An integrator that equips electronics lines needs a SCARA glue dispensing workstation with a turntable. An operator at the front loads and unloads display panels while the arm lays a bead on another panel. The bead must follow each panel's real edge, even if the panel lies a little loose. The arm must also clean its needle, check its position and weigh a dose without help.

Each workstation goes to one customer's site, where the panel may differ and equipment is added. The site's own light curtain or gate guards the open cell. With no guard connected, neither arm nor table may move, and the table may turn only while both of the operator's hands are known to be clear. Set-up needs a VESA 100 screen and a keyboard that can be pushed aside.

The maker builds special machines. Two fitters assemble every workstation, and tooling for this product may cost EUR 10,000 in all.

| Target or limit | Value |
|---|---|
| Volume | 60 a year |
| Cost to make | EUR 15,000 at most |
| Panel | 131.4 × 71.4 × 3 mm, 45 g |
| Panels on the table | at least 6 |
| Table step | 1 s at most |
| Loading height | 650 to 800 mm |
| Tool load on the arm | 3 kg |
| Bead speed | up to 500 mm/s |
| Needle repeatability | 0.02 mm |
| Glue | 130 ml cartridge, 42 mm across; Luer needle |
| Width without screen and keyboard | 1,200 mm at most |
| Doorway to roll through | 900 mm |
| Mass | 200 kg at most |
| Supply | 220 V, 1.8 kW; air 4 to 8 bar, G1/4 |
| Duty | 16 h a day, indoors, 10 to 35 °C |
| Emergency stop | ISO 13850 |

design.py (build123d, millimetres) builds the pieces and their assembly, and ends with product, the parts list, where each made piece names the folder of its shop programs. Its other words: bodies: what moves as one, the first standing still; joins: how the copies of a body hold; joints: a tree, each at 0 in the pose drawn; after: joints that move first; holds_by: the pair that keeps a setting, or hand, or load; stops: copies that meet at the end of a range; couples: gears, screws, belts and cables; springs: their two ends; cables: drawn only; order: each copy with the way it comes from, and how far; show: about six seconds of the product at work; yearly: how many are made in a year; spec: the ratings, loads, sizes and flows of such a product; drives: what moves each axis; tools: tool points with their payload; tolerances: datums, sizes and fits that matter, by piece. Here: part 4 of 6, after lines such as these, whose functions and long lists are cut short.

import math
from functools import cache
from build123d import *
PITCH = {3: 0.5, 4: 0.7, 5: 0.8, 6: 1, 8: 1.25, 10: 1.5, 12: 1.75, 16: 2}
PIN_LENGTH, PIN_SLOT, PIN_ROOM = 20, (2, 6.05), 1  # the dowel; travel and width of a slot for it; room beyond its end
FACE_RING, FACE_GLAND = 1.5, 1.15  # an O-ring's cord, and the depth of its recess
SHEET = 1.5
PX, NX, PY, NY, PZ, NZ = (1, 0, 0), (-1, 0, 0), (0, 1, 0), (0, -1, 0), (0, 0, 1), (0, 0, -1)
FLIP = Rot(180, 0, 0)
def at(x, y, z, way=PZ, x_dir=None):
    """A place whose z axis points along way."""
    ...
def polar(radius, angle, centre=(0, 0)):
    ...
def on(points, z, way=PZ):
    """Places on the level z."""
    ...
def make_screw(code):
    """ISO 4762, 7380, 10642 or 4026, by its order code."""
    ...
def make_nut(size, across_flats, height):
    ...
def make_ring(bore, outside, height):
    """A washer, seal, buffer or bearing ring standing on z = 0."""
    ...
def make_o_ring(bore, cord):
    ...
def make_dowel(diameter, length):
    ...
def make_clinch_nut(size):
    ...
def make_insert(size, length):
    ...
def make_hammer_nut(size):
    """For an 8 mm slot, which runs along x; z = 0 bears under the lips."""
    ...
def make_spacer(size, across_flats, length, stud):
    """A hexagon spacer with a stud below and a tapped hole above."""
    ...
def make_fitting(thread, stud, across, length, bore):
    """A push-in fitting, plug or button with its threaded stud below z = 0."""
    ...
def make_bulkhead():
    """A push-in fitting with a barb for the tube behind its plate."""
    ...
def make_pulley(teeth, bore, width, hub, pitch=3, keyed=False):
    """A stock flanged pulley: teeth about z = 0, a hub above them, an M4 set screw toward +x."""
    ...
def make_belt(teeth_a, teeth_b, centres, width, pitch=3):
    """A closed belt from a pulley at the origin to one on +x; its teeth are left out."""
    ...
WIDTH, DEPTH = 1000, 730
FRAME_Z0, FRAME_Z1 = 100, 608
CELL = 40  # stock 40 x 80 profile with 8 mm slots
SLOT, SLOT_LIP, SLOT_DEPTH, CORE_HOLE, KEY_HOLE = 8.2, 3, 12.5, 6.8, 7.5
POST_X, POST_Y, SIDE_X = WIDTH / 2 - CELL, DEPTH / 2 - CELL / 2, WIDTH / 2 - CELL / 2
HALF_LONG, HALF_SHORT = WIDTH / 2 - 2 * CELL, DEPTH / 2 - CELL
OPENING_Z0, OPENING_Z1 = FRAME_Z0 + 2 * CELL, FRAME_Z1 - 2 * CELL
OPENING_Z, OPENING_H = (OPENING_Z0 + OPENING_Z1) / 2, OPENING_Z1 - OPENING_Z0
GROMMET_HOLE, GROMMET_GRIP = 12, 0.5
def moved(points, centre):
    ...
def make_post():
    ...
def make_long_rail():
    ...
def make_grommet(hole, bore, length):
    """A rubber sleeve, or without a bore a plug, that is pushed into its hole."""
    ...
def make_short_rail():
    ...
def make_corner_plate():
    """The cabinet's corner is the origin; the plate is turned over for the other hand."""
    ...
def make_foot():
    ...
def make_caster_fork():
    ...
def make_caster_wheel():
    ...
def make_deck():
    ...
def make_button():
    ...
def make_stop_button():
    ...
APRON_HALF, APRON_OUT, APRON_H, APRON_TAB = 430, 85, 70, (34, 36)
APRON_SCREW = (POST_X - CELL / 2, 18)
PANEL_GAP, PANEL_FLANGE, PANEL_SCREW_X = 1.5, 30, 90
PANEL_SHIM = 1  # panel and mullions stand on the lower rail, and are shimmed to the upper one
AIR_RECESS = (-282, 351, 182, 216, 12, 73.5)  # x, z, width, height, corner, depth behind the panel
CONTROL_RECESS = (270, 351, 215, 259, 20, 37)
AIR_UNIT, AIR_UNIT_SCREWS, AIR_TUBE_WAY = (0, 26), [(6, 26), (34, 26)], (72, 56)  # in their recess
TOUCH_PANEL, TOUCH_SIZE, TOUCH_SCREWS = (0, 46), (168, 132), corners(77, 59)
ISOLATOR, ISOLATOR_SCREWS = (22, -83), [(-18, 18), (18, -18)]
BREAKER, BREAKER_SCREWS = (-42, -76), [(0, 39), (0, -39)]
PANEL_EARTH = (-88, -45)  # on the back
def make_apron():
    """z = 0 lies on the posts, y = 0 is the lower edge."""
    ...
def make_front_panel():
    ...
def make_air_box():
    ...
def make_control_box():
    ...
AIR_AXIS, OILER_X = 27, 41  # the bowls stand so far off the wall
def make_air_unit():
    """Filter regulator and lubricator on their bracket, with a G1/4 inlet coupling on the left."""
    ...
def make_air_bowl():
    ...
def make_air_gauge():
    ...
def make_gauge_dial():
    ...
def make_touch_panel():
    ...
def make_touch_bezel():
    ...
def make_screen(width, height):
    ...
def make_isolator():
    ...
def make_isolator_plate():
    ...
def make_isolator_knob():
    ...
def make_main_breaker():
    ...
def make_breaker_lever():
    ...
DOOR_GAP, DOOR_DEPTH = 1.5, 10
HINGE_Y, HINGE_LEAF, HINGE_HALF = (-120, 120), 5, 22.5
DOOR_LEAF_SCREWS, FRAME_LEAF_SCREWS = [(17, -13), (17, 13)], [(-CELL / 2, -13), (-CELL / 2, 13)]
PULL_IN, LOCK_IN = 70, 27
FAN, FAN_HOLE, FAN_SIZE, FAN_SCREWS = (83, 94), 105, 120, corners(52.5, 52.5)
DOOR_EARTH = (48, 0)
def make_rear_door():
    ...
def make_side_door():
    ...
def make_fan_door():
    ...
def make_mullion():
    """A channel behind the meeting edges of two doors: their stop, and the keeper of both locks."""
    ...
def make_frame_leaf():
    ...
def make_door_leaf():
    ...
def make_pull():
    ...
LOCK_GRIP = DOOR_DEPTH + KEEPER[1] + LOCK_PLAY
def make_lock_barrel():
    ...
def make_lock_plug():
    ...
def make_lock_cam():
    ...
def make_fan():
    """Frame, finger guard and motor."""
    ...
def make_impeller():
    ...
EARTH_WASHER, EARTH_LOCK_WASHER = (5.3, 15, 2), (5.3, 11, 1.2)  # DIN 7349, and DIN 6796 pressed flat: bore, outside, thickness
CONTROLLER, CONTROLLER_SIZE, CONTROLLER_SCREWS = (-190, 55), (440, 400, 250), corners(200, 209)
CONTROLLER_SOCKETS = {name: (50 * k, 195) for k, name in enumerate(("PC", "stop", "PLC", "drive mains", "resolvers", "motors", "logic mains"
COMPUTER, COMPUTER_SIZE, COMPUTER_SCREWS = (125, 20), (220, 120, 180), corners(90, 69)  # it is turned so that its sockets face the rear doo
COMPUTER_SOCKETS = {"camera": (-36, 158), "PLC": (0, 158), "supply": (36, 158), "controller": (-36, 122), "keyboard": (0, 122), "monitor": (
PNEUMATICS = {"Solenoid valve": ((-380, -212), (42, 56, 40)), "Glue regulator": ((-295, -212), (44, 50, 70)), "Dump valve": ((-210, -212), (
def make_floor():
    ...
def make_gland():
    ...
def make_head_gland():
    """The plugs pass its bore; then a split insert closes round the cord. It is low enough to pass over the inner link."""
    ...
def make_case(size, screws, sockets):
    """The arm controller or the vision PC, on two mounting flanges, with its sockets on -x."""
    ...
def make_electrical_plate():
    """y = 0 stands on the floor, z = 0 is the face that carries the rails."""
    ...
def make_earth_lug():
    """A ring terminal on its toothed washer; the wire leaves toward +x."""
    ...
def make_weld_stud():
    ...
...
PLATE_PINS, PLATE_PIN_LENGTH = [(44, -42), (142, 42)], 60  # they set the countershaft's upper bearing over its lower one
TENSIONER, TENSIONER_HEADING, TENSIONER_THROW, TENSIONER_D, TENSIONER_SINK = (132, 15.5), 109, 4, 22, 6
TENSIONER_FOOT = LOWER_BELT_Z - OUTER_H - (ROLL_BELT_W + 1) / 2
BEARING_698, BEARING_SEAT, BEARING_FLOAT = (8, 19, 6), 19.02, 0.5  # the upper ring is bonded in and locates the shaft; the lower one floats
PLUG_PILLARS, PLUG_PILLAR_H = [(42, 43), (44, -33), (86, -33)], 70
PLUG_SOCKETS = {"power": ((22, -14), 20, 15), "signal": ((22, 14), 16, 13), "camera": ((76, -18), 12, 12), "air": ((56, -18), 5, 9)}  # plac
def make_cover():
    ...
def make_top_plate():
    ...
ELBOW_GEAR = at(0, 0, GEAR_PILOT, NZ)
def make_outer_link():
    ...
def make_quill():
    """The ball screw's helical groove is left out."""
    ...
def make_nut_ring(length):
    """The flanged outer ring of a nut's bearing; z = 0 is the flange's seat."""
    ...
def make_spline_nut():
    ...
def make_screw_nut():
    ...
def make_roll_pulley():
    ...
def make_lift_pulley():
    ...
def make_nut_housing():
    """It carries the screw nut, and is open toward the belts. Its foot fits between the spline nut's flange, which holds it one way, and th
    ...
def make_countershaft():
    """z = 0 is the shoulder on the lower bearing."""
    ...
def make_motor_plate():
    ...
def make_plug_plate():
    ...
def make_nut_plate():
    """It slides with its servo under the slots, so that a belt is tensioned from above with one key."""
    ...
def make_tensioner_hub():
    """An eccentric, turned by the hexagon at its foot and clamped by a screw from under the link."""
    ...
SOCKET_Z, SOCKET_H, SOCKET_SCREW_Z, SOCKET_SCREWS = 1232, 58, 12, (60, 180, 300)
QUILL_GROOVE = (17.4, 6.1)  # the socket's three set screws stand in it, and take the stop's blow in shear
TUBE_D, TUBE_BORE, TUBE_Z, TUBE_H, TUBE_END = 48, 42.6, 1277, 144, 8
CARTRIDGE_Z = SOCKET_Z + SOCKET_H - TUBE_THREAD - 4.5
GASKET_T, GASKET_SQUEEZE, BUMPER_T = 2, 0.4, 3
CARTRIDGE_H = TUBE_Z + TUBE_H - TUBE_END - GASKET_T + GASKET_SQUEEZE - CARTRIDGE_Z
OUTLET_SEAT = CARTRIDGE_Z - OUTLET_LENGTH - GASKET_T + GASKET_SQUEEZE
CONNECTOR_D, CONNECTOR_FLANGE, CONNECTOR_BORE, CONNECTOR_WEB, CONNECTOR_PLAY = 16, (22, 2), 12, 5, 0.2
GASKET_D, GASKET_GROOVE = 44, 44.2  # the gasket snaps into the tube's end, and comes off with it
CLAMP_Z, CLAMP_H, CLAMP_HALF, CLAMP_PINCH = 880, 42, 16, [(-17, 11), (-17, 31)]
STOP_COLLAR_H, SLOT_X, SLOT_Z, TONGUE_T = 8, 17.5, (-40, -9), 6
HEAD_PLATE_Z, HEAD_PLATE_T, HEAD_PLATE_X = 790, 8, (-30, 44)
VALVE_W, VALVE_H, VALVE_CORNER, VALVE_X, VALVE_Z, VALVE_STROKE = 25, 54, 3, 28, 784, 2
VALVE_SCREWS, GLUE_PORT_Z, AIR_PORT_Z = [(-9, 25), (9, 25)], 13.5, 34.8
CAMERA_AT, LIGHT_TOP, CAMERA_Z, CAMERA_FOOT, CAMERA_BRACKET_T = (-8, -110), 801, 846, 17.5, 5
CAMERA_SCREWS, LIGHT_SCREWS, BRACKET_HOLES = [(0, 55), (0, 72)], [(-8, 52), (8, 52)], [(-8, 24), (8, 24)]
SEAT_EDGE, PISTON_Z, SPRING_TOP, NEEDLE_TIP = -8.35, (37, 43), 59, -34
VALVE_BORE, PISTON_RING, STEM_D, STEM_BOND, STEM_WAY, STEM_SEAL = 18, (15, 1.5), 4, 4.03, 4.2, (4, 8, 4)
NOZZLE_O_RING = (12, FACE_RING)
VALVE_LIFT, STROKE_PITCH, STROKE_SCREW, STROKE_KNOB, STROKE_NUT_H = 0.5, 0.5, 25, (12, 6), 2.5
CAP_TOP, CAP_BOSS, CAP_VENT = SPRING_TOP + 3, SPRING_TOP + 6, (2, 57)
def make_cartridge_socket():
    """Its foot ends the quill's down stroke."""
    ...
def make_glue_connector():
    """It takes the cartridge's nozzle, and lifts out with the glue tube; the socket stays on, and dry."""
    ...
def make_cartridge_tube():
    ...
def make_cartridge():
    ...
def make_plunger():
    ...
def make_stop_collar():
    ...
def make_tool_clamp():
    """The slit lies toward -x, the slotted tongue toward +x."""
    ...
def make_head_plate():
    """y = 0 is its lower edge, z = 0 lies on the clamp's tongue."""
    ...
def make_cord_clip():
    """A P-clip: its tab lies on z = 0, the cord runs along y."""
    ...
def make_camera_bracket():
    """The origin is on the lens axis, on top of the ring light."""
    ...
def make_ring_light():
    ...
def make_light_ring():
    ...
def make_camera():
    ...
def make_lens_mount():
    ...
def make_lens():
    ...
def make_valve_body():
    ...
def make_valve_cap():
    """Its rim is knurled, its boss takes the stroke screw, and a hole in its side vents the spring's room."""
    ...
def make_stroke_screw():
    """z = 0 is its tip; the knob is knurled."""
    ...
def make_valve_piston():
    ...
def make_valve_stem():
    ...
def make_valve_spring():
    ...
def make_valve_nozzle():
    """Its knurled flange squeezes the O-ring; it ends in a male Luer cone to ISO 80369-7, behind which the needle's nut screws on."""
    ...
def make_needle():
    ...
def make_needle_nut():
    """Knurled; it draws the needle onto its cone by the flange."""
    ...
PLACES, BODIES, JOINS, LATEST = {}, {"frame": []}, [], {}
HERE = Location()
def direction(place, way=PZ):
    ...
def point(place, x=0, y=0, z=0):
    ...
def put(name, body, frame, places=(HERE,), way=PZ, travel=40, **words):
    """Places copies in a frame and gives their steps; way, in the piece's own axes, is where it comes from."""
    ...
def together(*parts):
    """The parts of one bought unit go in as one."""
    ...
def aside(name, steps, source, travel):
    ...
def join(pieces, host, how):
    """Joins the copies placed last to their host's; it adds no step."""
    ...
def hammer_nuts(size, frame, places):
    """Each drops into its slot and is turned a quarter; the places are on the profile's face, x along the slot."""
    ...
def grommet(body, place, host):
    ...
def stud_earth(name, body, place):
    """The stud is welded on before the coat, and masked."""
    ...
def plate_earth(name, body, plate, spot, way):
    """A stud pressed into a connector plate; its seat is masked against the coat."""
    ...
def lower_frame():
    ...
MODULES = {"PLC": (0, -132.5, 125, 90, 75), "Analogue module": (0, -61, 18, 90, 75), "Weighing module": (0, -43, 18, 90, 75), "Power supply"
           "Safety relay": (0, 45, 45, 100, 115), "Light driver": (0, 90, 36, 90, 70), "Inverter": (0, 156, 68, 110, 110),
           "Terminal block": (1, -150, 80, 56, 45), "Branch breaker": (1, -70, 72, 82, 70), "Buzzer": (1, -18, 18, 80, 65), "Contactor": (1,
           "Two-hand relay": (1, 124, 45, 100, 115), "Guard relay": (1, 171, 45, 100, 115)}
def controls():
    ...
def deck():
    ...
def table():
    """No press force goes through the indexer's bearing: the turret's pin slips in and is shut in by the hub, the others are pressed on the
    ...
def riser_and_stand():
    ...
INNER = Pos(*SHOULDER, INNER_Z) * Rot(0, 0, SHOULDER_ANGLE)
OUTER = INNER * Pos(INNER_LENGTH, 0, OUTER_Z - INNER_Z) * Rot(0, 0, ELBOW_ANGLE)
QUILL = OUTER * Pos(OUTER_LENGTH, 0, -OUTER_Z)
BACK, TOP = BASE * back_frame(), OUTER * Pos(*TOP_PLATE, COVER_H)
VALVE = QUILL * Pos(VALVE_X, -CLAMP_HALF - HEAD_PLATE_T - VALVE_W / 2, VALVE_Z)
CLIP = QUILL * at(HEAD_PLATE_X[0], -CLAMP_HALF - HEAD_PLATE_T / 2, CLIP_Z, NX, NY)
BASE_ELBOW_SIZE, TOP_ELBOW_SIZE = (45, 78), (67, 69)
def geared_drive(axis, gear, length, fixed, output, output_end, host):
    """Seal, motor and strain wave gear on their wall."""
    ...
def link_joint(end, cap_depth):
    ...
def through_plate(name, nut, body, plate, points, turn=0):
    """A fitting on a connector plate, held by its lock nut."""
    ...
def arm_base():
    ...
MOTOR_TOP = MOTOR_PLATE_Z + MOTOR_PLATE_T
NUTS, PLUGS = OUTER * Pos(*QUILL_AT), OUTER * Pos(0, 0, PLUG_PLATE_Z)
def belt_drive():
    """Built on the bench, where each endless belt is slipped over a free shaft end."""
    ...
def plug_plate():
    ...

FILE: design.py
def outer_link():
    link = "outer link"
    steps = put("Outer link", link, OUTER) + put("Stop buffer", link, OUTER, on(ELBOW_BUFFERS, 0, NZ)) + put("Head gland", link, OUTER * at(*HEAD_CABLE_WAY, 0, NZ))
    steps += put("Cable guide", link, OUTER * Pos(*HEAD_CABLE_WAY, OUTER_H - GUIDE_SEAT)) + join("Cable guide", "Outer link", "glue")
    steps += geared_drive("Elbow", OUTER * ELBOW_GEAR, ELBOW_MOTOR, link, "inner link", INNER * ELBOW_END, "Outer link")
    steps += together(put("Spline nut ring", link, NUTS * Pos(0, 0, SEAT_Z)), put("Spline nut", "spline nut", NUTS)) + put("Nut screw, thread lock", link, NUTS, on(NUT_SCREWS, SEAT_Z + NUT_FLANGE_T))
    wheel = NUTS * Pos(0, 0, LOWER_BELT_Z)
    steps += put("Roll pulley", "spline nut", wheel) + put("Pulley screw, thread lock", "spline nut", wheel, on(PULLEY_SCREWS, ROLL_PULLEY_H / 2 - 3.2))
    eccentric = OUTER * Pos(*TENSIONER, OUTER_H) * Rot(0, 0, TENSIONER_HEADING)
    steps += together(put("Tensioner hub", link, eccentric, travel=60), put("Tensioner roller", link, eccentric * Pos(TENSIONER_THROW, 0, TENSIONER_FOOT)))
    steps += put("Tensioner screw, thread lock", link, OUTER * at(*TENSIONER, TENSIONER_SINK, NZ), travel=50) + put("Pillar", link, OUTER, on(PILLARS, OUTER_H), travel=70)
    steps += put("Long dowel pin", link, OUTER, on(PLATE_PINS, MOTOR_TOP - PLATE_PIN_LENGTH)) + join("Long dowel pin", "Outer link", "press")
    steps += aside("belt drive", belt_drive(), PZ, 110) + put("Unit screw", link, OUTER, on(PILLARS, MOTOR_TOP))  # the roll belt slides down over its unflanged pulley
    wheel = NUTS * at(0, 0, UPPER_BELT_Z, NZ)
    housing = put("Nut housing", link, NUTS * Pos(0, 0, SEAT_Z))
    housing += together(put("Screw nut ring", link, NUTS * Pos(0, 0, HOUSING_TOP), travel=60), put("Screw nut", "screw nut", NUTS))
    housing += put("Nut screw, thread lock", link, NUTS, on(NUT_SCREWS, HOUSING_TOP + NUT_FLANGE_T))
    housing += put("Lift pulley", "screw nut", wheel, travel=60) + put("Pulley screw, thread lock", "screw nut", wheel, on(PULLEY_SCREWS, LIFT_PULLEY_H / 2 - 3.2), travel=60)
    steps += aside("nut housing", housing, PZ, 90)  # the lift pulley drops into its belt
    steps += put("Quill", "quill", QUILL * Pos(0, 0, QUILL_Z[0]), travel=220)  # it lines the two nuts up before the housing is screwed down
    return steps + put("Housing screw, thread lock", link, NUTS, on(HOUSING_SCREWS, 4, NZ)) + plug_plate()

def arm():
    link = put("Inner link", "inner link", INNER) + put("Stop screw", "inner link", INNER, STOP_SCREWS)
    link += put("Core plug", "inner link", INNER, on(CORE_PRINTS, 0, NZ)) + join("Core plug", "Inner link", "press")
    link += put("Output O-ring", "inner link", INNER, [end * Pos(0, 0, FACE_GLAND / 2) for end in (SHOULDER_END, ELBOW_END)], way=NZ, travel=60)
    steps = arm_base() + aside("inner link", link, PZ, 40) + link_joint(INNER * SHOULDER_END, LINK_H - SHOULDER_FACE)
    steps += aside("outer link", outer_link(), PZ, 50) + link_joint(INNER * ELBOW_END, ELBOW_FACE)
    cover = put("Cover", "outer link", OUTER) + put("Insert M4", "outer link", OUTER, on(COVER_SCREWS, OUTER_H, NZ)) + join("Insert M4", "Cover", "press")
    cover += put("Insert M3", "outer link", TOP, on(TOP_PLATE_SCREWS, 0)) + join("Insert M3", "Cover", "press")  # the inserts are set in hot
    steps += aside("cover", cover, PZ, 300) + put("Cover screw", "outer link", OUTER, on(COVER_SCREWS, 0, NZ))
    plate = put("Top plate", "outer link", TOP) + plate_earth("Top plate", "outer link", TOP, TOP_EARTH, PX)
    plate += through_plate("Top elbow", "Lock nut M25", "outer link", TOP, [TOP_ELBOW], 7)
    plate += through_plate("Signal socket", "Lock nut M16", "outer link", TOP, [TOP_SOCKET]) + through_plate("Brake release button", "Lock nut M12", "outer link", TOP, [RELEASE_BUTTON])
    plate += put("Air coupling", "outer link", TOP, on(TOP_COUPLINGS, PLATE_T))
    return steps + aside("top plate", plate, PZ, 30) + put("Top plate screw", "outer link", TOP, on(TOP_PLATE_SCREWS, PLATE_T))


def cartridge_holder():
    socket, tube_top = QUILL * Pos(0, 0, SOCKET_Z), QUILL * Pos(0, 0, TUBE_Z + TUBE_H)
    seat = put("Cartridge socket", "quill", socket) + put("Quill bumper", "quill", socket * Pos(0, 0, -BUMPER_T), way=NZ) + join("Quill bumper", "Cartridge socket", "glue")
    steps = aside("cartridge socket", seat, PZ, 40)
    steps += put("Socket screw, thread lock", "quill", socket, [Rot(0, 0, angle) * at(QUILL_GROOVE[0] / 2 + 8, 0, SOCKET_SCREW_Z, PX) for angle in SOCKET_SCREWS])
    outlet = QUILL * Pos(0, 0, OUTLET_SEAT - CONNECTOR_WEB)
    steps += aside("glue connector", put("Glue connector", "quill", outlet) + put("Glue outlet", "quill", outlet * FLIP), PZ, 60)
    steps += put("Outlet washer", "quill", QUILL * Pos(0, 0, OUTLET_SEAT - GASKET_SQUEEZE / 2))
    steps += together(put("Cartridge", "quill", QUILL * Pos(0, 0, CARTRIDGE_Z)), put("Cartridge plunger", "quill", QUILL * Pos(0, 0, CARTRIDGE_Z + CARTRIDGE_H - 24)))
    tube = put("Cartridge tube", "quill", QUILL * Pos(0, 0, TUBE_Z)) + put("Cartridge gasket", "quill", QUILL * Pos(0, 0, CARTRIDGE_Z + CARTRIDGE_H - GASKET_SQUEEZE / 2), way=NZ, travel=150)
    steps += aside("cartridge tube", tube, PZ, 150)
    return steps + together(put("Air inlet", "quill", tube_top), put("Air inlet sleeve", "quill", tube_top * Pos(0, 0, 8)), put("Air inlet plug", "quill", tube_top * Pos(0, 0, 25)))


def valve():
    half = VALVE_W / 2
    steps = put("Valve body", "quill", VALVE) + put("Stem seal", "quill", VALVE, [Pos(0, 0, 28), at(0, 0, 21, NZ)]) + join("Stem seal", "Valve body", "press")
    piston = put("Valve piston", "valve stem", VALVE) + put("Valve stem", "valve stem", VALVE, way=NZ, travel=20) + join("Valve stem", "Valve piston", "glue")
    piston += put("Piston O-ring", "valve stem", VALVE * Pos(0, 0, sum(PISTON_Z) / 2), in_place="opened")
    steps += aside("piston", piston, PZ, 70) + put("Valve spring", "quill", VALVE * Pos(0, 0, PISTON_Z[1])) + put("Valve cap", "quill", VALVE)
    screw = put("Stroke screw", "stroke screw", VALVE * Pos(0, 0, PISTON_Z[1] + VALVE_LIFT)) + put("Stroke lock nut", "stroke lock", VALVE * Pos(0, 0, CAP_BOSS), way=NZ)
    steps += aside("stroke screw", screw, PZ, 30)
    steps += put("Nozzle O-ring", "quill", VALVE * Pos(0, 0, FACE_GLAND / 2), way=NZ)
    steps += put("Valve nozzle", "quill", VALVE, way=NZ) + put("Needle", "quill", VALVE, way=NZ) + join("Needle", "Valve nozzle", "press") + put("Needle nut", "quill", VALVE, way=NZ)
    return steps + put("Valve fitting", "quill", VALVE, [at(half, 0, GLUE_PORT_Z, PX), at(0, -half, AIR_PORT_Z, NY)])


def head():
    collar, clamp = QUILL * Pos(0, 0, CLAMP_Z + CLAMP_H), QUILL * Pos(0, 0, CLAMP_Z) * Rot(0, 0, -90)
    steps = put("Quill bumper", "quill", collar * Pos(0, 0, STOP_COLLAR_H), way=NZ, travel=60) + put("Stop collar", "quill", collar, way=NZ, travel=60) + join("Quill bumper", "Stop collar", "glue")
    steps += put("Set screw M4, thread lock", "quill", collar, [at(0.015 - QUILL_D / 2 - 5, 0, STOP_COLLAR_H / 2, NX)])
    steps += put("Tool clamp", "quill", clamp, way=NZ, travel=50) + put("Clamp screw", "quill", clamp, [at(x, CLAMP_HALF, z, PY) for x, z in CLAMP_PINCH]) + join("Tool clamp", "Quill", "clamp")
    plate, optics = QUILL * at(0, -CLAMP_HALF, HEAD_PLATE_Z, NY), QUILL * Pos(*CAMERA_AT, LIGHT_TOP)
    camera = QUILL * Pos(*CAMERA_AT, CAMERA_Z)
    eye = put("Camera bracket", "quill", optics) + together(put("Ring light", "quill", optics, way=NZ), put("Ring light diffuser", "quill", optics))
    eye += put("Light screw", "quill", optics, on(LIGHT_SCREWS, CAMERA_BRACKET_T), travel=90)
    eye += put("Camera", "quill", camera, way=NY) + put("Camera screw", "quill", optics, [at(x, CAMERA_FOOT + CAMERA_BRACKET_T, z, PY) for x, z in CAMERA_SCREWS], travel=30)
    eye += together(put("Lens mount", "quill", camera, way=NZ, travel=80), put("Lens", "quill", camera * Pos(0, 0, -13)))
    tool = put("Head plate", "quill", plate) + aside("valve", valve(), direction(plate), 40)
    tool += put("Valve screw", "quill", plate, on(moved(VALVE_SCREWS, (VALVE_X, VALVE_Z - HEAD_PLATE_Z)), 0, NZ))
    tool += aside("camera", eye, direction(plate), 60) + put("Camera bracket screw", "quill", plate, on(moved(BRACKET_HOLES, (CAMERA_AT[0], LIGHT_TOP - HEAD_PLATE_Z)), 0, NZ))
    tool += put("Cord clip", "quill", CLIP) + put("Clip screw, thread lock", "quill", CLIP * Pos(0, 0, 1))
    return steps + aside("head", tool, direction(plate), 40) + put("Bracket screw", "quill", plate, [at(x, CLAMP_Z + SLOT_Z[0] - HEAD_PLATE_Z, -TONGUE_T, NZ) for x in (SLOT_X, -SLOT_X)])


def recess_frame(recess):
    """On the inner face of a recess's back."""
    return at(recess[0], recess[5] - DEPTH / 2, recess[1], NY)


AIR, CONTROL = recess_frame(AIR_RECESS), recess_frame(CONTROL_RECESS)


def front():
    panel = at(0, -DEPTH / 2, OPENING_Z, NY)
    steps = put("Front panel", "frame", panel)
    for name, frame in (("Air recess box", AIR), ("Control recess box", CONTROL)):  # TIG stitch welds
        steps += put(name, "frame", frame * Pos(0, 0, -SHEET), way=NZ) + join(name, "Front panel", "weld")
    stud = CONTROL * at(*PANEL_EARTH, -SHEET, NZ, PY)
    steps += put("Weld stud", "frame", stud) + join("Weld stud", "Control recess box", "weld") + stud_earth("panel", "frame", stud)
    steps += grommet("frame", AIR * Pos(*AIR_TUBE_WAY), "Air recess box")
    unit = AIR * Pos(*AIR_UNIT)
    gauge = unit * Pos(0, 0, AIR_AXIS + 19)
    steps += together(put("Air unit", "frame", unit, travel=90), put("Air bowl", "frame", unit, [at(x, -16, AIR_AXIS, PY) for x in (0, OILER_X)]),
                      put("Air gauge", "frame", gauge), put("Gauge dial", "frame", gauge * Pos(0, 0, 22)))
    steps += put("Air unit screw", "frame", unit, on(AIR_UNIT_SCREWS, -SHEET, NZ))
    touch, switch, breaker = CONTROL * Pos(*TOUCH_PANEL), CONTROL * Pos(*ISOLATOR), CONTROL * Pos(*BREAKER, -SHEET)
    steps += together(put("Touch panel", "frame", touch, travel=80), put("Touch bezel", "frame", touch * Pos(0, 0, 7)), put("Touch screen", "frame", touch * Pos(0, 0, 7)))
    steps += join("Touch bezel", "Touch panel", "glue") + join("Touch screen", "Touch panel", "glue")
    steps += put("Touch panel screw", "frame", touch, on(TOUCH_SCREWS, -SHEET, NZ))
    steps += put("Isolator switch", "frame", switch * Pos(0, 0, -SHEET), way=NZ) + together(put("Isolator plate", "frame", switch, travel=50), put("Isolator knob", "frame", switch * Pos(0, 0, 6)))
    steps += join("Isolator knob", "Isolator switch", "press") + put("Isolator screw", "frame", switch, on(ISOLATOR_SCREWS, 6))
    steps += together(put("Main breaker", "frame", breaker, way=NZ), put("Breaker lever", "frame", breaker * Pos(0, -16, 8))) + put("Breaker screw", "frame", breaker, on(BREAKER_SCREWS, SHEET))
    slots = [at(x, -POST_Y, z, way) for x in (PANEL_SCREW_X, -PANEL_SCREW_X) for z, way in ((OPENING_Z0, PZ), (OPENING_Z1, NZ))]
    steps = hammer_nuts(5, HERE, slots) + aside("front panel", steps, NY, 120)
    steps += put("Shim", "frame", HERE, slots[1::2], way=NY)
    for slot, shim in zip(slots, (0, PANEL_SHIM) * 2):  # reached through the side opening
        steps += put("Panel screw, thread lock", "frame", slot * Pos(0, 0, shim + SHEET), path=[[40 * v for v in direction(slot)], [0, 90, 0], [-700, 0, 0]])
    apron = at(0, -DEPTH / 2, FRAME_Z1 - APRON_H, NY)
    slots = [at(side * APRON_SCREW[0], APRON_SCREW[1], 0, PZ, PY) for side in (1, -1)]
    return steps + hammer_nuts(5, apron, slots) + put("Apron", "frame", apron, way=NY, travel=80) + put("Panel screw, thread lock", "frame", apron, [slot * Pos(0, 0, SHEET) for slot in slots])


# name: piece, span, its frame on the post's edge
DOORS = {"right front door": ("Fan door", HALF_SHORT, at(WIDTH / 2, -HALF_SHORT, OPENING_Z, NX, PY)),
         "right rear door": ("Side door", HALF_SHORT, at(WIDTH / 2, HALF_SHORT, OPENING_Z, NX, NY)),
         "rear right door": ("Rear door", HALF_LONG, at(HALF_LONG, DEPTH / 2, OPENING_Z, NY, NX)),
         "rear left door": ("Rear door", HALF_LONG, at(-HALF_LONG, DEPTH / 2, OPENING_Z, NY, PX)),
         "left rear door": ("Fan door", HALF_SHORT, at(-WIDTH / 2, HALF_SHORT, OPENING_Z, PX, NY)),
         "left front door": ("Side door", HALF_SHORT, at(-WIDTH / 2, -HALF_SHORT, OPENING_Z, PX, PY))}
DOOR_JOINTS, DOOR_STOPS = [], []


def mullion(span, frame):
    middle = frame * Pos(span, 0, DOOR_DEPTH)
    slots = [at(0, side * OPENING_H / 2, CELL / 2 - DOOR_DEPTH, (0, -side, 0)) for side in (1, -1)]
    steps = hammer_nuts(5, middle, slots) + put("Mullion", "frame", middle * Pos(0, PANEL_SHIM / 2), way=NZ) + put("Shim", "frame", middle * slots[1], way=PY)
    for slot, shim in zip(slots, (0, PANEL_SHIM)):
        moves = ((middle * slot, (0, 0, 40)), (middle, (0, 0, 22)), (middle, (-60, 0, 0)), (middle, (0, 0, -100)))
        steps += put("Panel screw, thread lock", "frame", middle * slot * Pos(0, 0, shim + SHEET), path=[direction(*move) for move in moves])
    return steps


def door(name, piece, span, frame):
    hinges, lock, key = [Pos(0, y) for y in HINGE_Y], frame * Pos(span - LOCK_IN, 0), name + " lock"
    nuts = hammer_nuts(5, frame, [hinge * at(x, y, 0, NZ, PY) for hinge in hinges for x, y in FRAME_LEAF_SCREWS])
    stud = frame * at(*DOOR_EARTH, SHEET, PZ, NX)
    steps = put(piece, name, frame) + put("Weld stud", name, stud) + join("Weld stud", piece, "weld") + stud_earth(name, name, stud)
    steps += put("Clinch nut M5", name, frame, [hinge * nut for hinge in hinges for nut in on(DOOR_LEAF_SCREWS, SHEET)]) + join("Clinch nut M5", piece, "press")
    steps += put("Door pull", name, frame * Pos(span - PULL_IN, 0), way=NZ) + join("Door pull", piece, "snap")
    steps += together(put("Lock barrel", name, lock, way=NZ), put("Lock plug", key, lock)) + put("Lock nut M16", name, lock * Pos(0, 0, SHEET))
    steps += put("Lock cam", key, lock * Pos(0, 0, LOCK_GRIP) * Rot(0, 0, 90)) + put("Cam screw, thread lock", key, lock * Pos(0, 0, LOCK_GRIP + 2))
    if piece == "Fan door":
        fan = frame * Pos(*FAN)
        steps += together(put("Fan", name, fan * Pos(0, 0, SHEET)), put("Fan impeller", name, fan * Pos(0, 0, SHEET))) + put("Fan screw", name, fan, on(FAN_SCREWS, 0, NZ))
    for hinge in hinges:
        steps += together(put("Hinge door leaf", name, frame * hinge, way=NZ), put("Hinge frame leaf", "frame", frame * hinge))
    steps += put("Door leaf screw", name, frame, [hinge * screw for hinge in hinges for screw in on(DOOR_LEAF_SCREWS, -HINGE_LEAF, NZ)])
    steps = nuts + aside(name, steps, direction(frame, NZ), 60)
    steps += put("Frame leaf screw", "frame", frame, [hinge * screw for hinge in hinges for screw in on(FRAME_LEAF_SCREWS, -HINGE_LEAF, NZ)])
    DOOR_JOINTS.append({"name": name, "type": "hinge", "on": "frame", "moves": name, "at": point(frame, z=-HINGE_LEAF), "axis": direction(frame, PY), "range": [0, 180], "holds_by": "hand"})
    DOOR_JOINTS.append({"name": key, "type": "hinge", "on": name, "moves": key, "at": point(lock), "axis": direction(lock), "range": [-90, 0], "holds_by": LATEST["Lock barrel"] + LATEST["Lock plug"]})
    DOOR_STOPS.append({"joint": name, "at": 0, "between": LATEST[piece] + LATEST["Mullion"]})
    return steps


def doors():
    steps = []
    for k, (name, (piece, span, frame)) in enumerate(DOORS.items()):
        steps += (mullion(span, frame) if k % 2 == 0 else []) + door(name, piece, span, frame)
    return steps


def swing_chain(z, *headings):
    """The places of a collar, its two arms and the pivot at their end."""
    places, spot = [], POST_AT
    for heading, reach, rise in zip(headings, (COLLAR_REACH, SWING_LENGTH, SWING_LENGTH), (COLLAR_H, KNUCKLE_H, KNUCKLE_H)):
        places.append(Pos(*spot, z) * Rot(0, 0, heading))
        spot, z = polar(reach, heading, spot), z + rise + PIVOT_WASHER
    return places + [Pos(*spot, z)]


MONITOR = swing_chain(*MONITOR_CHAIN)[3] * at(0, -HEAD_REACH - VESA_T, VESA_Z, NY)
TRAY = swing_chain(*TRAY_CHAIN)[3] * Pos(0, 0, TRAY_BOSS + TRAY_PLATE_T)
# each friction pivot swings until its chain meets the post, the stand or itself; the tray turns all the way round
SWINGS = {"tray arm": [-108, 134], "tray forearm": [-72, 146], "tray": [-180, 180], "monitor arm": [-164, 120], "monitor forearm": [-28, 240], "monitor": [-30, 139]}
CONSOLE_JOINTS = []


def console():
    bracket, foot = Pos(WIDTH / 2, POST_AT[1], BRACKET_Z), Pos(*POST_AT, BRACKET_Z)
    slots = [at(0, y, z, PX) for y, z in BRACKET_SCREWS]
    steps = hammer_nuts(6, bracket, slots) + put("Post bracket", "frame", bracket, way=PX) + put("Post bracket screw", "frame", bracket, [slot * Pos(0, 0, BRACKET_T) for slot in slots], travel=80)
    steps += put("Post foot", "frame", foot) + put("Post foot screw", "frame", foot, on(POST_FOOT_SCREWS, POST_FOOT_T), travel=60) + put("Console post", "frame", foot * Pos(0, 0, POST_SEAT))
    steps += put("Set screw M6", "frame", foot, [Rot(0, 0, angle) * at(POST_D / 2 + 6, 0, 19, PX) for angle in POST_SET_SCREWS])
    for end, chain in (("tray", TRAY_CHAIN), ("monitor", MONITOR_CHAIN)):
        (collar, *pivots), bodies = swing_chain(*chain), ("frame", f"{end} arm", f"{end} forearm", end)
        arms = put("Post collar", "frame", collar) + join("Post collar", "Console post", "clamp")
        for name, place, parent, body in zip(("Swing arm", "Swing arm", "Monitor head" if end == "monitor" else "Tray boss"), pivots, bodies, bodies[1:]):
            face = place * Pos(0, 0, -PIVOT_WASHER)
            arms += put("Pivot washer", parent, face)
            moving = put(name, body, place)
            if body == "tray":  # TIG welds
                moving += put("Tray plate", body, TRAY) + join("Tray plate", name, "weld") + put("Tray", body, TRAY) + join("Tray", "Tray plate", "weld")
                moving = aside("tray", moving, PZ, 30)
            arms += moving + put("Thrust washer", parent, place * Pos(0, 0, PIVOT_GRIP), travel=70) + put("Disc springs", parent, place * Pos(0, 0, PIVOT_GRIP + THRUST_WASHER), travel=70)
            arms += put("Pivot screw, thread lock", parent, face * Pos(0, 0, -PIVOT_PILOT), travel=70) + put("Pivot lock nut", parent, face * at(0, 0, -PIVOT_WEB, NZ), travel=20)
            if body != "tray":
                arms += put("Pivot cap", body, place * Pos(0, 0, HEAD_H if body == "monitor" else KNUCKLE_H), travel=20) + join("Pivot cap", name, "press")
            CONSOLE_JOINTS.append({"name": body, "type": "hinge", "on": parent, "moves": body, "at": point(place), "axis": PZ, "range": SWINGS[body],
                                   "holds_by": LATEST["Pivot washer"] + LATEST[name]})
        steps += aside(f"{end} chain", arms, PZ, POST_TOP - chain[0] + 10) + put("Collar screw", "frame", collar, [at(COLLAR_PINCH, 9, COLLAR_H / 2, PY)])
    steps += put("Post cap", "frame", Pos(*POST_AT, POST_TOP)) + join("Post cap", "Console post", "press")
    steps += put("VESA plate", "monitor", MONITOR) + put("VESA plate screw", "monitor", MONITOR, on(HEAD_SCREWS, 0))
    steps += together(put("Monitor", "monitor", MONITOR), put("Monitor screen", "monitor", MONITOR * Pos(0, 0, MONITOR_DEPTH - 4)))
    steps += put("Unit screw", "monitor", MONITOR, on(VESA_SCREWS, -VESA_T, NZ))
    steps += put("Keyboard", "tray", TRAY * Pos(-42, 0, TRAY_T)) + join("Keyboard", "Tray", "rests")
    return steps + put("Mouse", "tray", TRAY * Pos(148, -5, TRAY_T)) + join("Mouse", "Tray", "rests")


ORDER = lower_frame() + controls() + deck() + riser_and_stand() + table() + arm() + cartridge_holder() + head() + front() + doors() + console()


def copies(name, piece):
    return [place * piece for place in PLACES[name]]


SCREWS = {
    "Frame screw, thread lock": "ISO7380 M8x20", "Corner plate screw": "ISO7380 M8x20", "Panel screw, thread lock": "ISO7380 M5x10", "Earth screw": "ISO7380 M5x12",
    "Floor screw, thread lock": "ISO7380 M5x12",
    "Rail screw, thread lock": "ISO7380 M4x8", "Unit screw": "ISO7380 M4x12", "Deck rail screw": "ISO10642 M6x20", "Drive plate screw": "ISO7380 M8x20",
    "Gearmotor screw": "ISO7380 M6x20", "Set screw M4, thread lock": "ISO4026 M4x5", "Sensor bracket screw": "ISO7380 M4x12", "Deck screw": "ISO10642 M8x25",
    "Riser screw": "ISO10642 M8x20", "Stand unit screw": "ISO7380 M4x16", "Stand screw": "ISO4762 M5x80", "Hub screw, thread lock": "ISO4762 M6x25",
    "Disc screw, thread lock": "ISO4762 M6x20", "Fixture screw": "ISO4762 M5x20", "Stop screw": "ISO4762 M10x16", "Motor screw, thread lock": "ISO4762 M4x12",
    "Gear screw, thread lock": "ISO4762 M3x25", "Wave generator screw, thread lock": "ISO4762 M5x12", "Adapter screw, thread lock": "ISO4762 M4x20",
    "Board screw": "ISO7380 M3x8", "Base plate screw, thread lock": "ISO7380 M4x10", "Base screw": "ISO4762 M8x20", "Output screw, thread lock": "ISO4762 M3x16",
    "Link cap screw": "ISO10642 M3x8", "Nut screw, thread lock": "ISO4762 M4x16", "Pulley screw, thread lock": "ISO4762 M3x8",
    "Tensioner screw, thread lock": "ISO4762 M5x30", "Housing screw, thread lock": "ISO4762 M4x20", "Servo screw, thread lock": "ISO4762 M4x14",
    "Cover screw": "ISO4762 M4x30", "Top plate screw": "ISO7380 M3x8", "Socket screw, thread lock": "ISO4026 M6x8", "Clamp screw": "ISO4762 M5x30",
    "Light screw": "ISO7380 M4x12", "Camera screw": "ISO7380 M3x10", "Valve screw": "ISO10642 M3x16", "Bracket screw": "ISO4762 M4x14", "Air unit screw": "ISO7380 M5x8",
    "Touch panel screw": "ISO7380 M4x6", "Isolator screw": "ISO10642 M4x16", "Breaker screw": "ISO7380 M4x10", "Cam screw, thread lock": "ISO7380 M4x6",
    "Fan screw": "ISO7380 M4x12", "Door leaf screw": "ISO10642 M5x10", "Frame leaf screw": "ISO10642 M5x16", "Post bracket screw": "ISO7380 M6x16",
    "Set screw M6": "ISO4026 M6x6", "Collar screw": "ISO4762 M5x16", "VESA plate screw": "ISO10642 M4x12", "Flag screw, thread lock": "ISO4026 M4x12",
    "Camera bracket screw": "ISO10642 M4x12", "Clip screw, thread lock": "ISO7380 M4x6",
}


def screws(name):
    return copies(name, make_screw(SCREWS[name]))


if __name__ == "__main__":
    assembly = Compound(children=[
        *copies("Long rail", make_long_rail()),  # Long rail
        *screws("Frame screw, thread lock"),  # Frame screw, thread lock
        *copies("Short rail", make_short_rail()),  # Short rail
        *copies("Post", make_post()),  # Post
        *copies("Corner plate", make_corner_plate()),  # Corner plate
        *screws("Corner plate screw"),  # Corner plate screw
        *copies("Levelling foot", make_foot()),  # Levelling foot
        *copies("Foot lock nut", make_nut(16, 24, 8)),  # Foot lock nut
        *copies("Caster fork", make_caster_fork()),  # Caster fork
        *copies("Caster wheel", make_caster_wheel()),  # Caster wheel
        *copies("Floor", make_floor()),  # Floor
        *copies("Clinch nut M5", make_clinch_nut(5)),  # Clinch nut M5
        *copies("Mains gland", make_gland()),  # Mains gland
        *copies("Gland nut", make_nut(16, 22, 5)),  # Gland nut
        *copies("Guard socket", make_fitting(12, 10, 16, 12, 0)),  # Guard socket
        *copies("Hammer nut M5", make_hammer_nut(5)),  # Hammer nut M5
        *screws("Panel screw, thread lock"),  # Panel screw, thread lock
        *screws("Floor screw, thread lock"),  # Floor screw, thread lock
        *copies("Earth lug", make_earth_lug()),  # Earth lug
        *copies("Earth washer", make_ring(*EARTH_WASHER)),  # Earth washer
        *copies("Earth lock washer", make_ring(*EARTH_LOCK_WASHER)),  # Earth lock washer
        *screws("Earth screw"),  # Earth screw
        *copies("Arm controller", make_case(CONTROLLER_SIZE, CONTROLLER_SCREWS, CONTROLLER_SOCKETS)),  # Arm controller
        *copies("Vision PC", make_case(COMPUTER_SIZE, COMPUTER_SCREWS, COMPUTER_SOCKETS)),  # Vision PC
        *copies("Electrical plate", make_electrical_plate()),  # Electrical plate
        *copies("Clinch nut M4", make_clinch_nut(4)),  # Clinch nut M4
        *copies("DIN rail", make_din_rail()),  # DIN rail
        *screws("Rail screw, thread lock"),  # Rail screw, thread lock
        *copies("PLC", make_module(*MODULES["PLC"][2:])),  # PLC
        *copies("Analogue module", make_module(*MODULES["Analogue module"][2:])),  # Analogue module
        *copies("Weighing module", make_module(*MODULES["Weighing module"][2:])),  # Weighing module
        *copies("Power supply", make_module(*MODULES["Power supply"][2:])),  # Power supply
        *copies("Safety relay", make_module(*MODULES["Safety relay"][2:])),  # Safety relay
        *copies("Two-hand relay", make_module(*MODULES["Two-hand relay"][2:])),  # Two-hand relay
        *copies("Guard relay", make_module(*MODULES["Guard relay"][2:])),  # Guard relay
        *copies("Light driver", make_module(*MODULES["Light driver"][2:])),  # Light driver
        *copies("Inverter", make_module(*MODULES["Inverter"][2:])),  # Inverter
        *copies("Buzzer", make_module(*MODULES["Buzzer"][2:])),  # Buzzer
        *copies("Terminal block", make_module(*MODULES["Terminal block"][2:])),  # Terminal block
        *copies("Branch breaker", make_module(*MODULES["Branch breaker"][2:])),  # Branch breaker
        *copies("Contactor", make_module(*MODULES["Contactor"][2:])),  # Contactor
        *copies("Solenoid valve", make_pneumatic_block(*PNEUMATICS["Solenoid valve"][1])),  # Solenoid valve
        *screws("Unit screw"),  # Unit screw
        *copies("Glue regulator", make_pneumatic_block(*PNEUMATICS["Glue regulator"][1])),  # Glue regulator
        *copies("Dump valve", make_pneumatic_block(*PNEUMATICS["Dump valve"][1])),  # Dump valve
        *copies("Hammer nut M6", make_hammer_nut(6)),  # Hammer nut M6
        *copies("Rail grommet", make_grommet(KEY_HOLE, 6, CELL)),  # Rail grommet
        *copies("Deck", make_deck()),  # Deck
        *screws("Deck rail screw"),  # Deck rail screw
        *copies("Grommet", make_grommet(GROMMET_HOLE, 9, 6)),  # Grommet
        *copies("Indexer housing", make_indexer_housing()),  # Indexer housing
        *copies("Indexer turret", make_indexer_turret()),  # Indexer turret
        *copies("Indexer camshaft", make_indexer_camshaft()),  # Indexer camshaft
        *copies("Drive plate", make_drive_plate()),  # Drive plate
        *screws("Drive plate screw"),  # Drive plate screw
        *copies("Table gearmotor", make_gearmotor()),  # Table gearmotor
        *copies("Table gearmotor shaft", make_gearmotor_shaft()),  # Table gearmotor shaft
        *screws("Gearmotor screw"),  # Gearmotor screw
        *copies("Table pulley", make_pulley(TABLE_TEETH, 16, 16, 10, 5, keyed=True)),  # Table pulley
        *screws("Set screw M4, thread lock"),  # Set screw M4, thread lock
        *copies("Table belt", make_belt(TABLE_TEETH, TABLE_TEETH, TABLE_CENTRES, 15, 5)),  # Table belt
        *copies("Pillar", make_spacer(4, 8, PILLAR_H, 8)),  # Pillar
        *copies("Belt guard", make_belt_guard()),  # Belt guard
        *copies("Sensor bracket", make_sensor_bracket()),  # Sensor bracket
        *screws("Sensor bracket screw"),  # Sensor bracket screw
        *copies("Proximity switch", make_proximity_switch()),  # Proximity switch
        *copies("Switch nut", make_nut(12, 17, 4)),  # Switch nut
        *copies("Dwell flag", make_dwell_flag()),  # Dwell flag
        *screws("Flag screw, thread lock"),  # Flag screw, thread lock
        *screws("Deck screw"),  # Deck screw
        *copies("Black button", make_button()),  # Black button
        *copies("Button nut", make_nut(22, 27, 6)),  # Button nut
        *copies("Red button", make_button()),  # Red button
        *copies("Emergency stop button", make_stop_button()),  # Emergency stop button
        *copies("Riser foot", make_riser_foot()),  # Riser foot
        *copies("Riser tube", make_riser_tube()),  # Riser tube
        *copies("Riser top", make_riser_top()),  # Riser top
        *copies("Gusset", make_gusset()),  # Gusset
        *screws("Riser screw"),  # Riser screw
        *copies("Dowel pin", make_dowel(6, PIN_LENGTH)),  # Dowel pin
        *copies("Stand plate", make_stand_plate()),  # Stand plate
        *copies("Stand wall", make_stand_wall()),  # Stand wall
        *copies("Needle aligner", make_aligner()),  # Needle aligner
        *copies("Aligner liner", make_aligner_liner()),  # Aligner liner
        *copies("Purge cup", make_purge_cup()),  # Purge cup
        *copies("Purge cup wiper", make_ring(8, 32, 3)),  # Purge cup wiper
        *copies("Dose scale", make_scale()),  # Dose scale
        *screws("Stand unit screw"),  # Stand unit screw
        *screws("Stand screw"),  # Stand screw
        *copies("Hub", make_hub()),  # Hub
        *screws("Hub screw, thread lock"),  # Hub screw, thread lock
        *copies("Disc", make_disc()),  # Disc
        *copies("Home dog", make_spacer(5, 8, DOG_LENGTH, 10)),  # Home dog
        *screws("Disc screw, thread lock"),  # Disc screw, thread lock
        *copies("Fixture", make_fixture()),  # Fixture
        *screws("Fixture screw"),  # Fixture screw
        *copies("Workpiece", make_workpiece()),  # Workpiece
        *copies("Inner link", make_inner_link()),  # Inner link
        *screws("Stop screw"),  # Stop screw
        *copies("Core plug", make_grommet(40, 0, LINK_WALL)),  # Core plug
        *copies("Output O-ring", make_o_ring(*OUTPUT_O_RING)),  # Output O-ring
        *copies("Base", make_base()),  # Base
        *copies("Stop buffer", make_stop_buffer()),  # Stop buffer
        *copies("Motor adapter", make_adapter()),  # Motor adapter
        *copies("Shaft seal", make_ring(*SHAFT_SEAL)),  # Shaft seal
        *copies("Gear O-ring", make_o_ring(*GEAR_O_RING)),  # Gear O-ring
        *copies("Shoulder motor stator", make_stator(60, SHOULDER_MOTOR)),  # Shoulder motor stator
        *copies("Shoulder motor rotor", make_rotor(60, SHOULDER_MOTOR)),  # Shoulder motor rotor

        *copies("Shoulder resolver", make_motor_cap(60, RESOLVER_LENGTH)),  # Shoulder resolver
        *screws("Motor screw, thread lock"),  # Motor screw, thread lock
        *copies("Shoulder flexspline", make_flexspline()),  # Shoulder flexspline
        *copies("Shoulder circular spline", make_circular_spline()),  # Shoulder circular spline
        *copies("Shoulder wave generator", make_wave_generator()),  # Shoulder wave generator
        *screws("Gear screw, thread lock"),  # Gear screw, thread lock
        *screws("Wave generator screw, thread lock"),  # Wave generator screw, thread lock
        *screws("Adapter screw, thread lock"),  # Adapter screw, thread lock
        *copies("Base plate", make_base_plate()),  # Base plate
        *copies("Board standoff", make_ring(3, STANDOFF_HOLE, PCB_STANDOFF)),  # Board standoff
        *copies("Clinch stud", make_clinch_stud()),  # Clinch stud
        *copies("Base elbow", make_elbow(*BASE_ELBOW_SIZE)),  # Base elbow
        *copies("Lock nut M25", make_nut(25, 30, 4)),  # Lock nut M25
        *copies("Power socket", make_fitting(25, 12, 31, 40, 0)),  # Power socket
        *copies("Signal socket", make_fitting(16, 10, 20, 13, 0)),  # Signal socket
        *copies("Lock nut M16", make_nut(16, 19, 3)),  # Lock nut M16
        *copies("Air coupling", make_bulkhead()),  # Air coupling
        *copies("Measurement board", make_measurement_board()),  # Measurement board
        *screws("Board screw"),  # Board screw
        *screws("Base plate screw, thread lock"),  # Base plate screw, thread lock
        *screws("Base screw"),  # Base screw
        *screws("Output screw, thread lock"),  # Output screw, thread lock
        *copies("Link cap", make_link_cap()),  # Link cap
        *screws("Link cap screw"),  # Link cap screw
        *copies("Outer link", make_outer_link()),  # Outer link
        *copies("Head gland", make_head_gland()),  # Head gland
        *copies("Cable guide", make_ring(GUIDE_BORE, GUIDE_D, GUIDE_LENGTH)),  # Cable guide
        *copies("Elbow motor stator", make_stator(60, ELBOW_MOTOR)),  # Elbow motor stator
        *copies("Elbow motor rotor", make_rotor(60, ELBOW_MOTOR)),  # Elbow motor rotor
        *copies("Elbow resolver", make_motor_cap(60, RESOLVER_LENGTH)),  # Elbow resolver
        *copies("Elbow flexspline", make_flexspline()),  # Elbow flexspline
        *copies("Elbow circular spline", make_circular_spline()),  # Elbow circular spline
        *copies("Elbow wave generator", make_wave_generator()),  # Elbow wave generator
        *copies("Spline nut ring", make_nut_ring(SEAT_Z)),  # Spline nut ring
        *copies("Spline nut", make_spline_nut()),  # Spline nut
        *screws("Nut screw, thread lock"),  # Nut screw, thread lock
        *copies("Roll pulley", make_roll_pulley()),  # Roll pulley
        *screws("Pulley screw, thread lock"),  # Pulley screw, thread lock
        *copies("Tensioner hub", make_tensioner_hub()),  # Tensioner hub
        *copies("Tensioner roller", make_ring(15.05, TENSIONER_D, ROLL_BELT_W + 1)),  # Tensioner roller
        *screws("Tensioner screw, thread lock"),  # Tensioner screw, thread lock
        *copies("Bearing outer ring", make_ring(11.6, *BEARING_698[1:])),  # Bearing outer ring
        *copies("Bearing inner ring", make_ring(BEARING_698[0], 11.5, BEARING_698[2])),  # Bearing inner ring
        *copies("Countershaft", make_countershaft()),  # Countershaft
        *copies("Countershaft pinion", make_pulley(SECOND_TEETH[0], 10, ROLL_BELT_W + 1, PINION_HUB, QUILL_PITCH)),  # Countershaft pinion
        *copies("Countershaft wheel", make_pulley(FIRST_TEETH[1], 10, UPPER_BELT_W + 1, 0)),  # Countershaft wheel
        *copies("Roll belt", make_belt(*SECOND_TEETH[::-1], SECOND_CENTRES, ROLL_BELT_W, QUILL_PITCH)),  # Roll belt
        *copies("Nut housing", make_nut_housing()),  # Nut housing
        *copies("Screw nut ring", make_nut_ring(20)),  # Screw nut ring
        *copies("Screw nut", make_screw_nut()),  # Screw nut
        *copies("Lift pulley", make_lift_pulley()),  # Lift pulley
        *screws("Housing screw, thread lock"),  # Housing screw, thread lock
        *copies("Long dowel pin", make_dowel(6, PLATE_PIN_LENGTH)),  # Long dowel pin
        *copies("Motor plate", make_motor_plate()),  # Motor plate
        *copies("Lift motor stator", make_stator(40, SMALL_MOTOR)),  # Lift motor stator
        *copies("Lift motor rotor", make_rotor(40, SMALL_MOTOR)),  # Lift motor rotor
        *copies("Lift resolver", make_motor_cap(40, RESOLVER_LENGTH)),  # Lift resolver
        *copies("Lift brake", make_motor_cap(40, BRAKE_LENGTH)),  # Lift brake
        *copies("Lift motor pulley", make_pulley(LIFT_TEETH[0], 8, UPPER_BELT_W + 1, MOTOR_HUB, QUILL_PITCH)),  # Lift motor pulley
        *screws("Servo screw, thread lock"),  # Servo screw, thread lock
        *copies("Nut plate", make_nut_plate()),  # Nut plate
        *copies("Roll motor stator", make_stator(40, SMALL_MOTOR)),  # Roll motor stator
        *copies("Roll motor rotor", make_rotor(40, SMALL_MOTOR)),  # Roll motor rotor
        *copies("Roll resolver", make_motor_cap(40, RESOLVER_LENGTH)),  # Roll resolver
        *copies("Roll motor pulley", make_pulley(FIRST_TEETH[0], 8, UPPER_BELT_W + 1, MOTOR_HUB)),  # Roll motor pulley
        *copies("Lift belt", make_belt(*LIFT_TEETH[::-1], LIFT_CENTRES, UPPER_BELT_W, QUILL_PITCH)),  # Lift belt
        *copies("Countershaft belt", make_belt(*FIRST_TEETH[::-1], FIRST_CENTRES, UPPER_BELT_W)),  # Countershaft belt
        *copies("Quill", make_quill()),  # Quill
        *copies("Plug pillar", make_spacer(4, 8, PLUG_PILLAR_H, 8)),  # Plug pillar
        *copies("Plug plate", make_plug_plate()),  # Plug plate
        *copies("Arm power socket", make_fitting(20, 10, 24, PLUG_SOCKETS["power"][2], 0)),  # Arm power socket
        *copies("Lock nut M20", make_nut(20, 24, 3)),  # Lock nut M20
        *copies("Camera socket", make_fitting(12, 10, 16, PLUG_SOCKETS["camera"][2], 0)),  # Camera socket
        *copies("Cover", make_cover()),  # Cover
        *copies("Insert M4", make_insert(4, 8)),  # Insert M4
        *copies("Insert M3", make_insert(3, 6)),  # Insert M3
        *screws("Cover screw"),  # Cover screw
        *copies("Top plate", make_top_plate()),  # Top plate
        *copies("Top elbow", make_elbow(*TOP_ELBOW_SIZE)),  # Top elbow
        *copies("Brake release button", make_fitting(12, 12, 15, 8, 0)),  # Brake release button
        *copies("Lock nut M12", make_nut(12, 14, 3)),  # Lock nut M12
        *screws("Top plate screw"),  # Top plate screw
        *copies("Cartridge socket", make_cartridge_socket()),  # Cartridge socket
        *copies("Glue outlet", make_fitting(5, 3.5, 9, 9, 2.5)),  # Glue outlet
        *copies("Quill bumper", make_ring(QUILL_D + 4, 32, BUMPER_T)),  # Quill bumper
        *copies("Outlet washer", make_ring(5, 11, GASKET_T)),  # Outlet washer
        *screws("Socket screw, thread lock"),  # Socket screw, thread lock
        *copies("Glue connector", make_glue_connector()),  # Glue connector
        *copies("Cartridge", make_cartridge()),  # Cartridge
        *copies("Cartridge plunger", make_plunger()),  # Cartridge plunger
        *copies("Cartridge gasket", make_ring(30, GASKET_D, GASKET_T)),  # Cartridge gasket
        *copies("Cartridge tube", make_cartridge_tube()),  # Cartridge tube
        *copies("Air inlet", make_fitting(10, 7, 13, 8, 4)),  # Air inlet
        *copies("Air inlet sleeve", make_ring(4, 17, 17)),  # Air inlet sleeve
        *copies("Air inlet plug", make_ring(4, 12, 22)),  # Air inlet plug
        *copies("Stop collar", make_stop_collar()),  # Stop collar
        *copies("Tool clamp", make_tool_clamp()),  # Tool clamp
        *screws("Clamp screw"),  # Clamp screw
        *copies("Camera bracket", make_camera_bracket()),  # Camera bracket
        *copies("Ring light", make_ring_light()),  # Ring light
        *copies("Ring light diffuser", make_light_ring()),  # Ring light diffuser
        *screws("Light screw"),  # Light screw
        *copies("Camera", make_camera()),  # Camera
        *screws("Camera screw"),  # Camera screw
        *copies("Lens mount", make_lens_mount()),  # Lens mount
        *copies("Lens", make_lens()),  # Lens
        *copies("Head plate", make_head_plate()),  # Head plate
        *copies("Valve body", make_valve_body()),  # Valve body
        *copies("Stem seal", make_ring(*STEM_SEAL)),  # Stem seal
        *copies("Valve piston", make_valve_piston()),  # Valve piston
        *copies("Valve stem", make_valve_stem()),  # Valve stem
        *copies("Piston O-ring", make_o_ring(*PISTON_RING)),  # Piston O-ring
        *copies("Valve spring", make_valve_spring()),  # Valve spring
        *copies("Valve cap", make_valve_cap()),  # Valve cap
        *copies("Stroke screw", make_stroke_screw()),  # Stroke screw
        *copies("Stroke lock nut", make_nut(5, 8, STROKE_NUT_H)),  # Stroke lock nut
        *copies("Nozzle O-ring", make_o_ring(*NOZZLE_O_RING)),  # Nozzle O-ring
        *copies("Valve nozzle", make_valve_nozzle()),  # Valve nozzle
        *copies("Needle", make_needle()),  # Needle
        *copies("Needle nut", make_needle_nut()),  # Needle nut
        *copies("Valve fitting", make_fitting(5, 3.5, 10, 13, 2.5)),  # Valve fitting
        *screws("Valve screw"),  # Valve screw
        *screws("Camera bracket screw"),  # Camera bracket screw
        *copies("Cord clip", make_cord_clip()),  # Cord clip
        *screws("Clip screw, thread lock"),  # Clip screw, thread lock
        *screws("Bracket screw"),  # Bracket screw
        *copies("Front panel", make_front_panel()),  # Front panel
        *copies("Air recess box", make_air_box()),  # Air recess box
        *copies("Control recess box", make_control_box()),  # Control recess box
        *copies("Weld stud", make_weld_stud()),  # Weld stud
        *copies("Earth nut", make_nut(5, 8, 4.7)),  # Earth nut
        *copies("Air unit", make_air_unit()),  # Air unit
        *copies("Air bowl", make_air_bowl()),  # Air bowl
        *copies("Air gauge", make_air_gauge()),  # Air gauge
        *copies("Gauge dial", make_gauge_dial()),  # Gauge dial
        *screws("Air unit screw"),  # Air unit screw
        *copies("Touch panel", make_touch_panel()),  # Touch panel
        *copies("Touch bezel", make_touch_bezel()),  # Touch bezel
        *copies("Touch screen", make_screen(103, 78)),  # Touch screen
        *screws("Touch panel screw"),  # Touch panel screw
        *copies("Isolator switch", make_isolator()),  # Isolator switch
        *copies("Isolator plate", make_isolator_plate()),  # Isolator plate
        *copies("Isolator knob", make_isolator_knob()),  # Isolator knob
        *screws("Isolator screw"),  # Isolator screw
        *copies("Main breaker", make_main_breaker()),  # Main breaker
        *copies("Breaker lever", make_breaker_lever()),  # Breaker lever
        *screws("Breaker screw"),  # Breaker screw
        *copies("Shim", make_ring(5.3, 15, PANEL_SHIM)),  # Shim
        *copies("Apron", make_apron()),  # Apron
        *copies("Mullion", make_mullion()),  # Mullion
        *copies("Fan door", make_fan_door()),  # Fan door
        *copies("Door pull", make_pull()),  # Door pull
        *copies("Lock barrel", make_lock_barrel()),  # Lock barrel
        *copies("Lock plug", make_lock_plug()),  # Lock plug
        *copies("Lock cam", make_lock_cam()),  # Lock cam
        *screws("Cam screw, thread lock"),  # Cam screw, thread lock
        *copies("Fan", make_fan()),  # Fan
        *copies("Fan impeller", make_impeller()),  # Fan impeller
        *screws("Fan screw"),  # Fan screw
        *copies("Hinge door leaf", make_door_leaf()),  # Hinge door leaf
        *copies("Hinge frame leaf", make_frame_leaf()),  # Hinge frame leaf
        *screws("Door leaf screw"),  # Door leaf screw
        *screws("Frame leaf screw"),  # Frame leaf screw
        *copies("Side door", make_side_door()),  # Side door
        *copies("Rear door", make_rear_door()),  # Rear door
        *copies("Post bracket", make_post_bracket()),  # Post bracket
        *screws("Post bracket screw"),  # Post bracket screw
        *copies("Post foot", make_post_foot()),  # Post foot
        *copies("Post foot screw", make_screw("ISO4762 M5x50")),  # Post foot screw
        *copies("Console post", make_console_post()),  # Console post
        *screws("Set screw M6"),  # Set screw M6
        *copies("Post collar", make_collar()),  # Post collar
        *screws("Collar screw"),  # Collar screw
        *copies("Pivot washer", make_ring(DISC_SPRING[0], KNUCKLE_D, PIVOT_WASHER)),  # Pivot washer
        *copies("Swing arm", make_swing_arm()),  # Swing arm
        *copies("Thrust washer", make_ring(*DISC_SPRING[:2], THRUST_WASHER)),  # Thrust washer
        *copies("Disc springs", make_disc_springs()),  # Disc springs
        *copies("Pivot cap", make_pivot_cap()),  # Pivot cap
        *copies("Pivot screw, thread lock", make_pivot_screw()),  # Pivot screw, thread lock
        *copies("Pivot lock nut", make_nut(8, 13, 4)),  # Pivot lock nut
        *copies("Tray boss", make_tray_boss()),  # Tray boss
        *copies("Tray plate", make_tray_plate()),  # Tray plate
        *copies("Tray", make_tray()),  # Tray
        *copies("Monitor head", make_monitor_head()),  # Monitor head
        *copies("Post cap", make_post_cap()),  # Post cap
        *copies("VESA plate", make_vesa_plate()),  # VESA plate
        *screws("VESA plate screw"),  # VESA plate screw
        *copies("Monitor", make_monitor()),  # Monitor
        *copies("Monitor screen", make_screen(MONITOR_SIZE[0] - 28, MONITOR_SIZE[1] - 30)),  # Monitor screen
        *copies("Keyboard", make_keyboard()),  # Keyboard
        *copies("Mouse", make_mouse()),  # Mouse
    ])

# ---------------------------------------------------------------- the product

ALUMINIUM, STEEL, SHEET_STEEL, STAINLESS = "aluminium 6061-T6", "mild steel S235", "steel DC01", "stainless steel 303"
SHEET_ALUMINIUM = "aluminium 5052-H32"
PANEL_WHITE, ARM_WHITE, CONSOLE_BLACK, BLACK_ANODISED = "#e9e9e9 paint", "#f2f2f2 paint", "#2e2e30 paint", "#2e2e30 anodised aluminium"
INDEXER_UNIT = "cam indexer gearbox 80DF, 8 stops, oil filled"
SCREW_SPLINE_UNIT = "rotary ball screw spline 20 x 20, hollow, its nuts in angular contact ball bearings"
RESOLVER = "resolver of transformation ratio 0.5"
SHOULDER_SERVO_UNIT = f"AC servo motor 400 W 1.27 N m, 60 frame, with {RESOLVER}"
ELBOW_SERVO_UNIT = f"AC servo motor 200 W 0.64 N m, 60 frame, with {RESOLVER}"
LIFT_SERVO_UNIT = f"AC servo motor 100 W 0.32 N m, 40 frame, with {RESOLVER} and brake 0.32 N m"
ROLL_SERVO_UNIT = f"AC servo motor 100 W 0.32 N m, 40 frame, with {RESOLVER}"
SHOULDER_GEAR_UNIT = f"strain wave reducer size 20, {SHOULDER_RATIO}:1, with crossed roller bearing"
ELBOW_GEAR_UNIT = f"strain wave reducer size 20, {ELBOW_RATIO}:1, with crossed roller bearing"


def female(d, start, way, length, pitch=None):
    return {"male": False, "d": d, "pitch": pitch or PITCH[d], "from": list(start), "to": [s + w * length for s, w in zip(start, way)]}


def male(*sizes):
    return {**female(*sizes), "male": True}
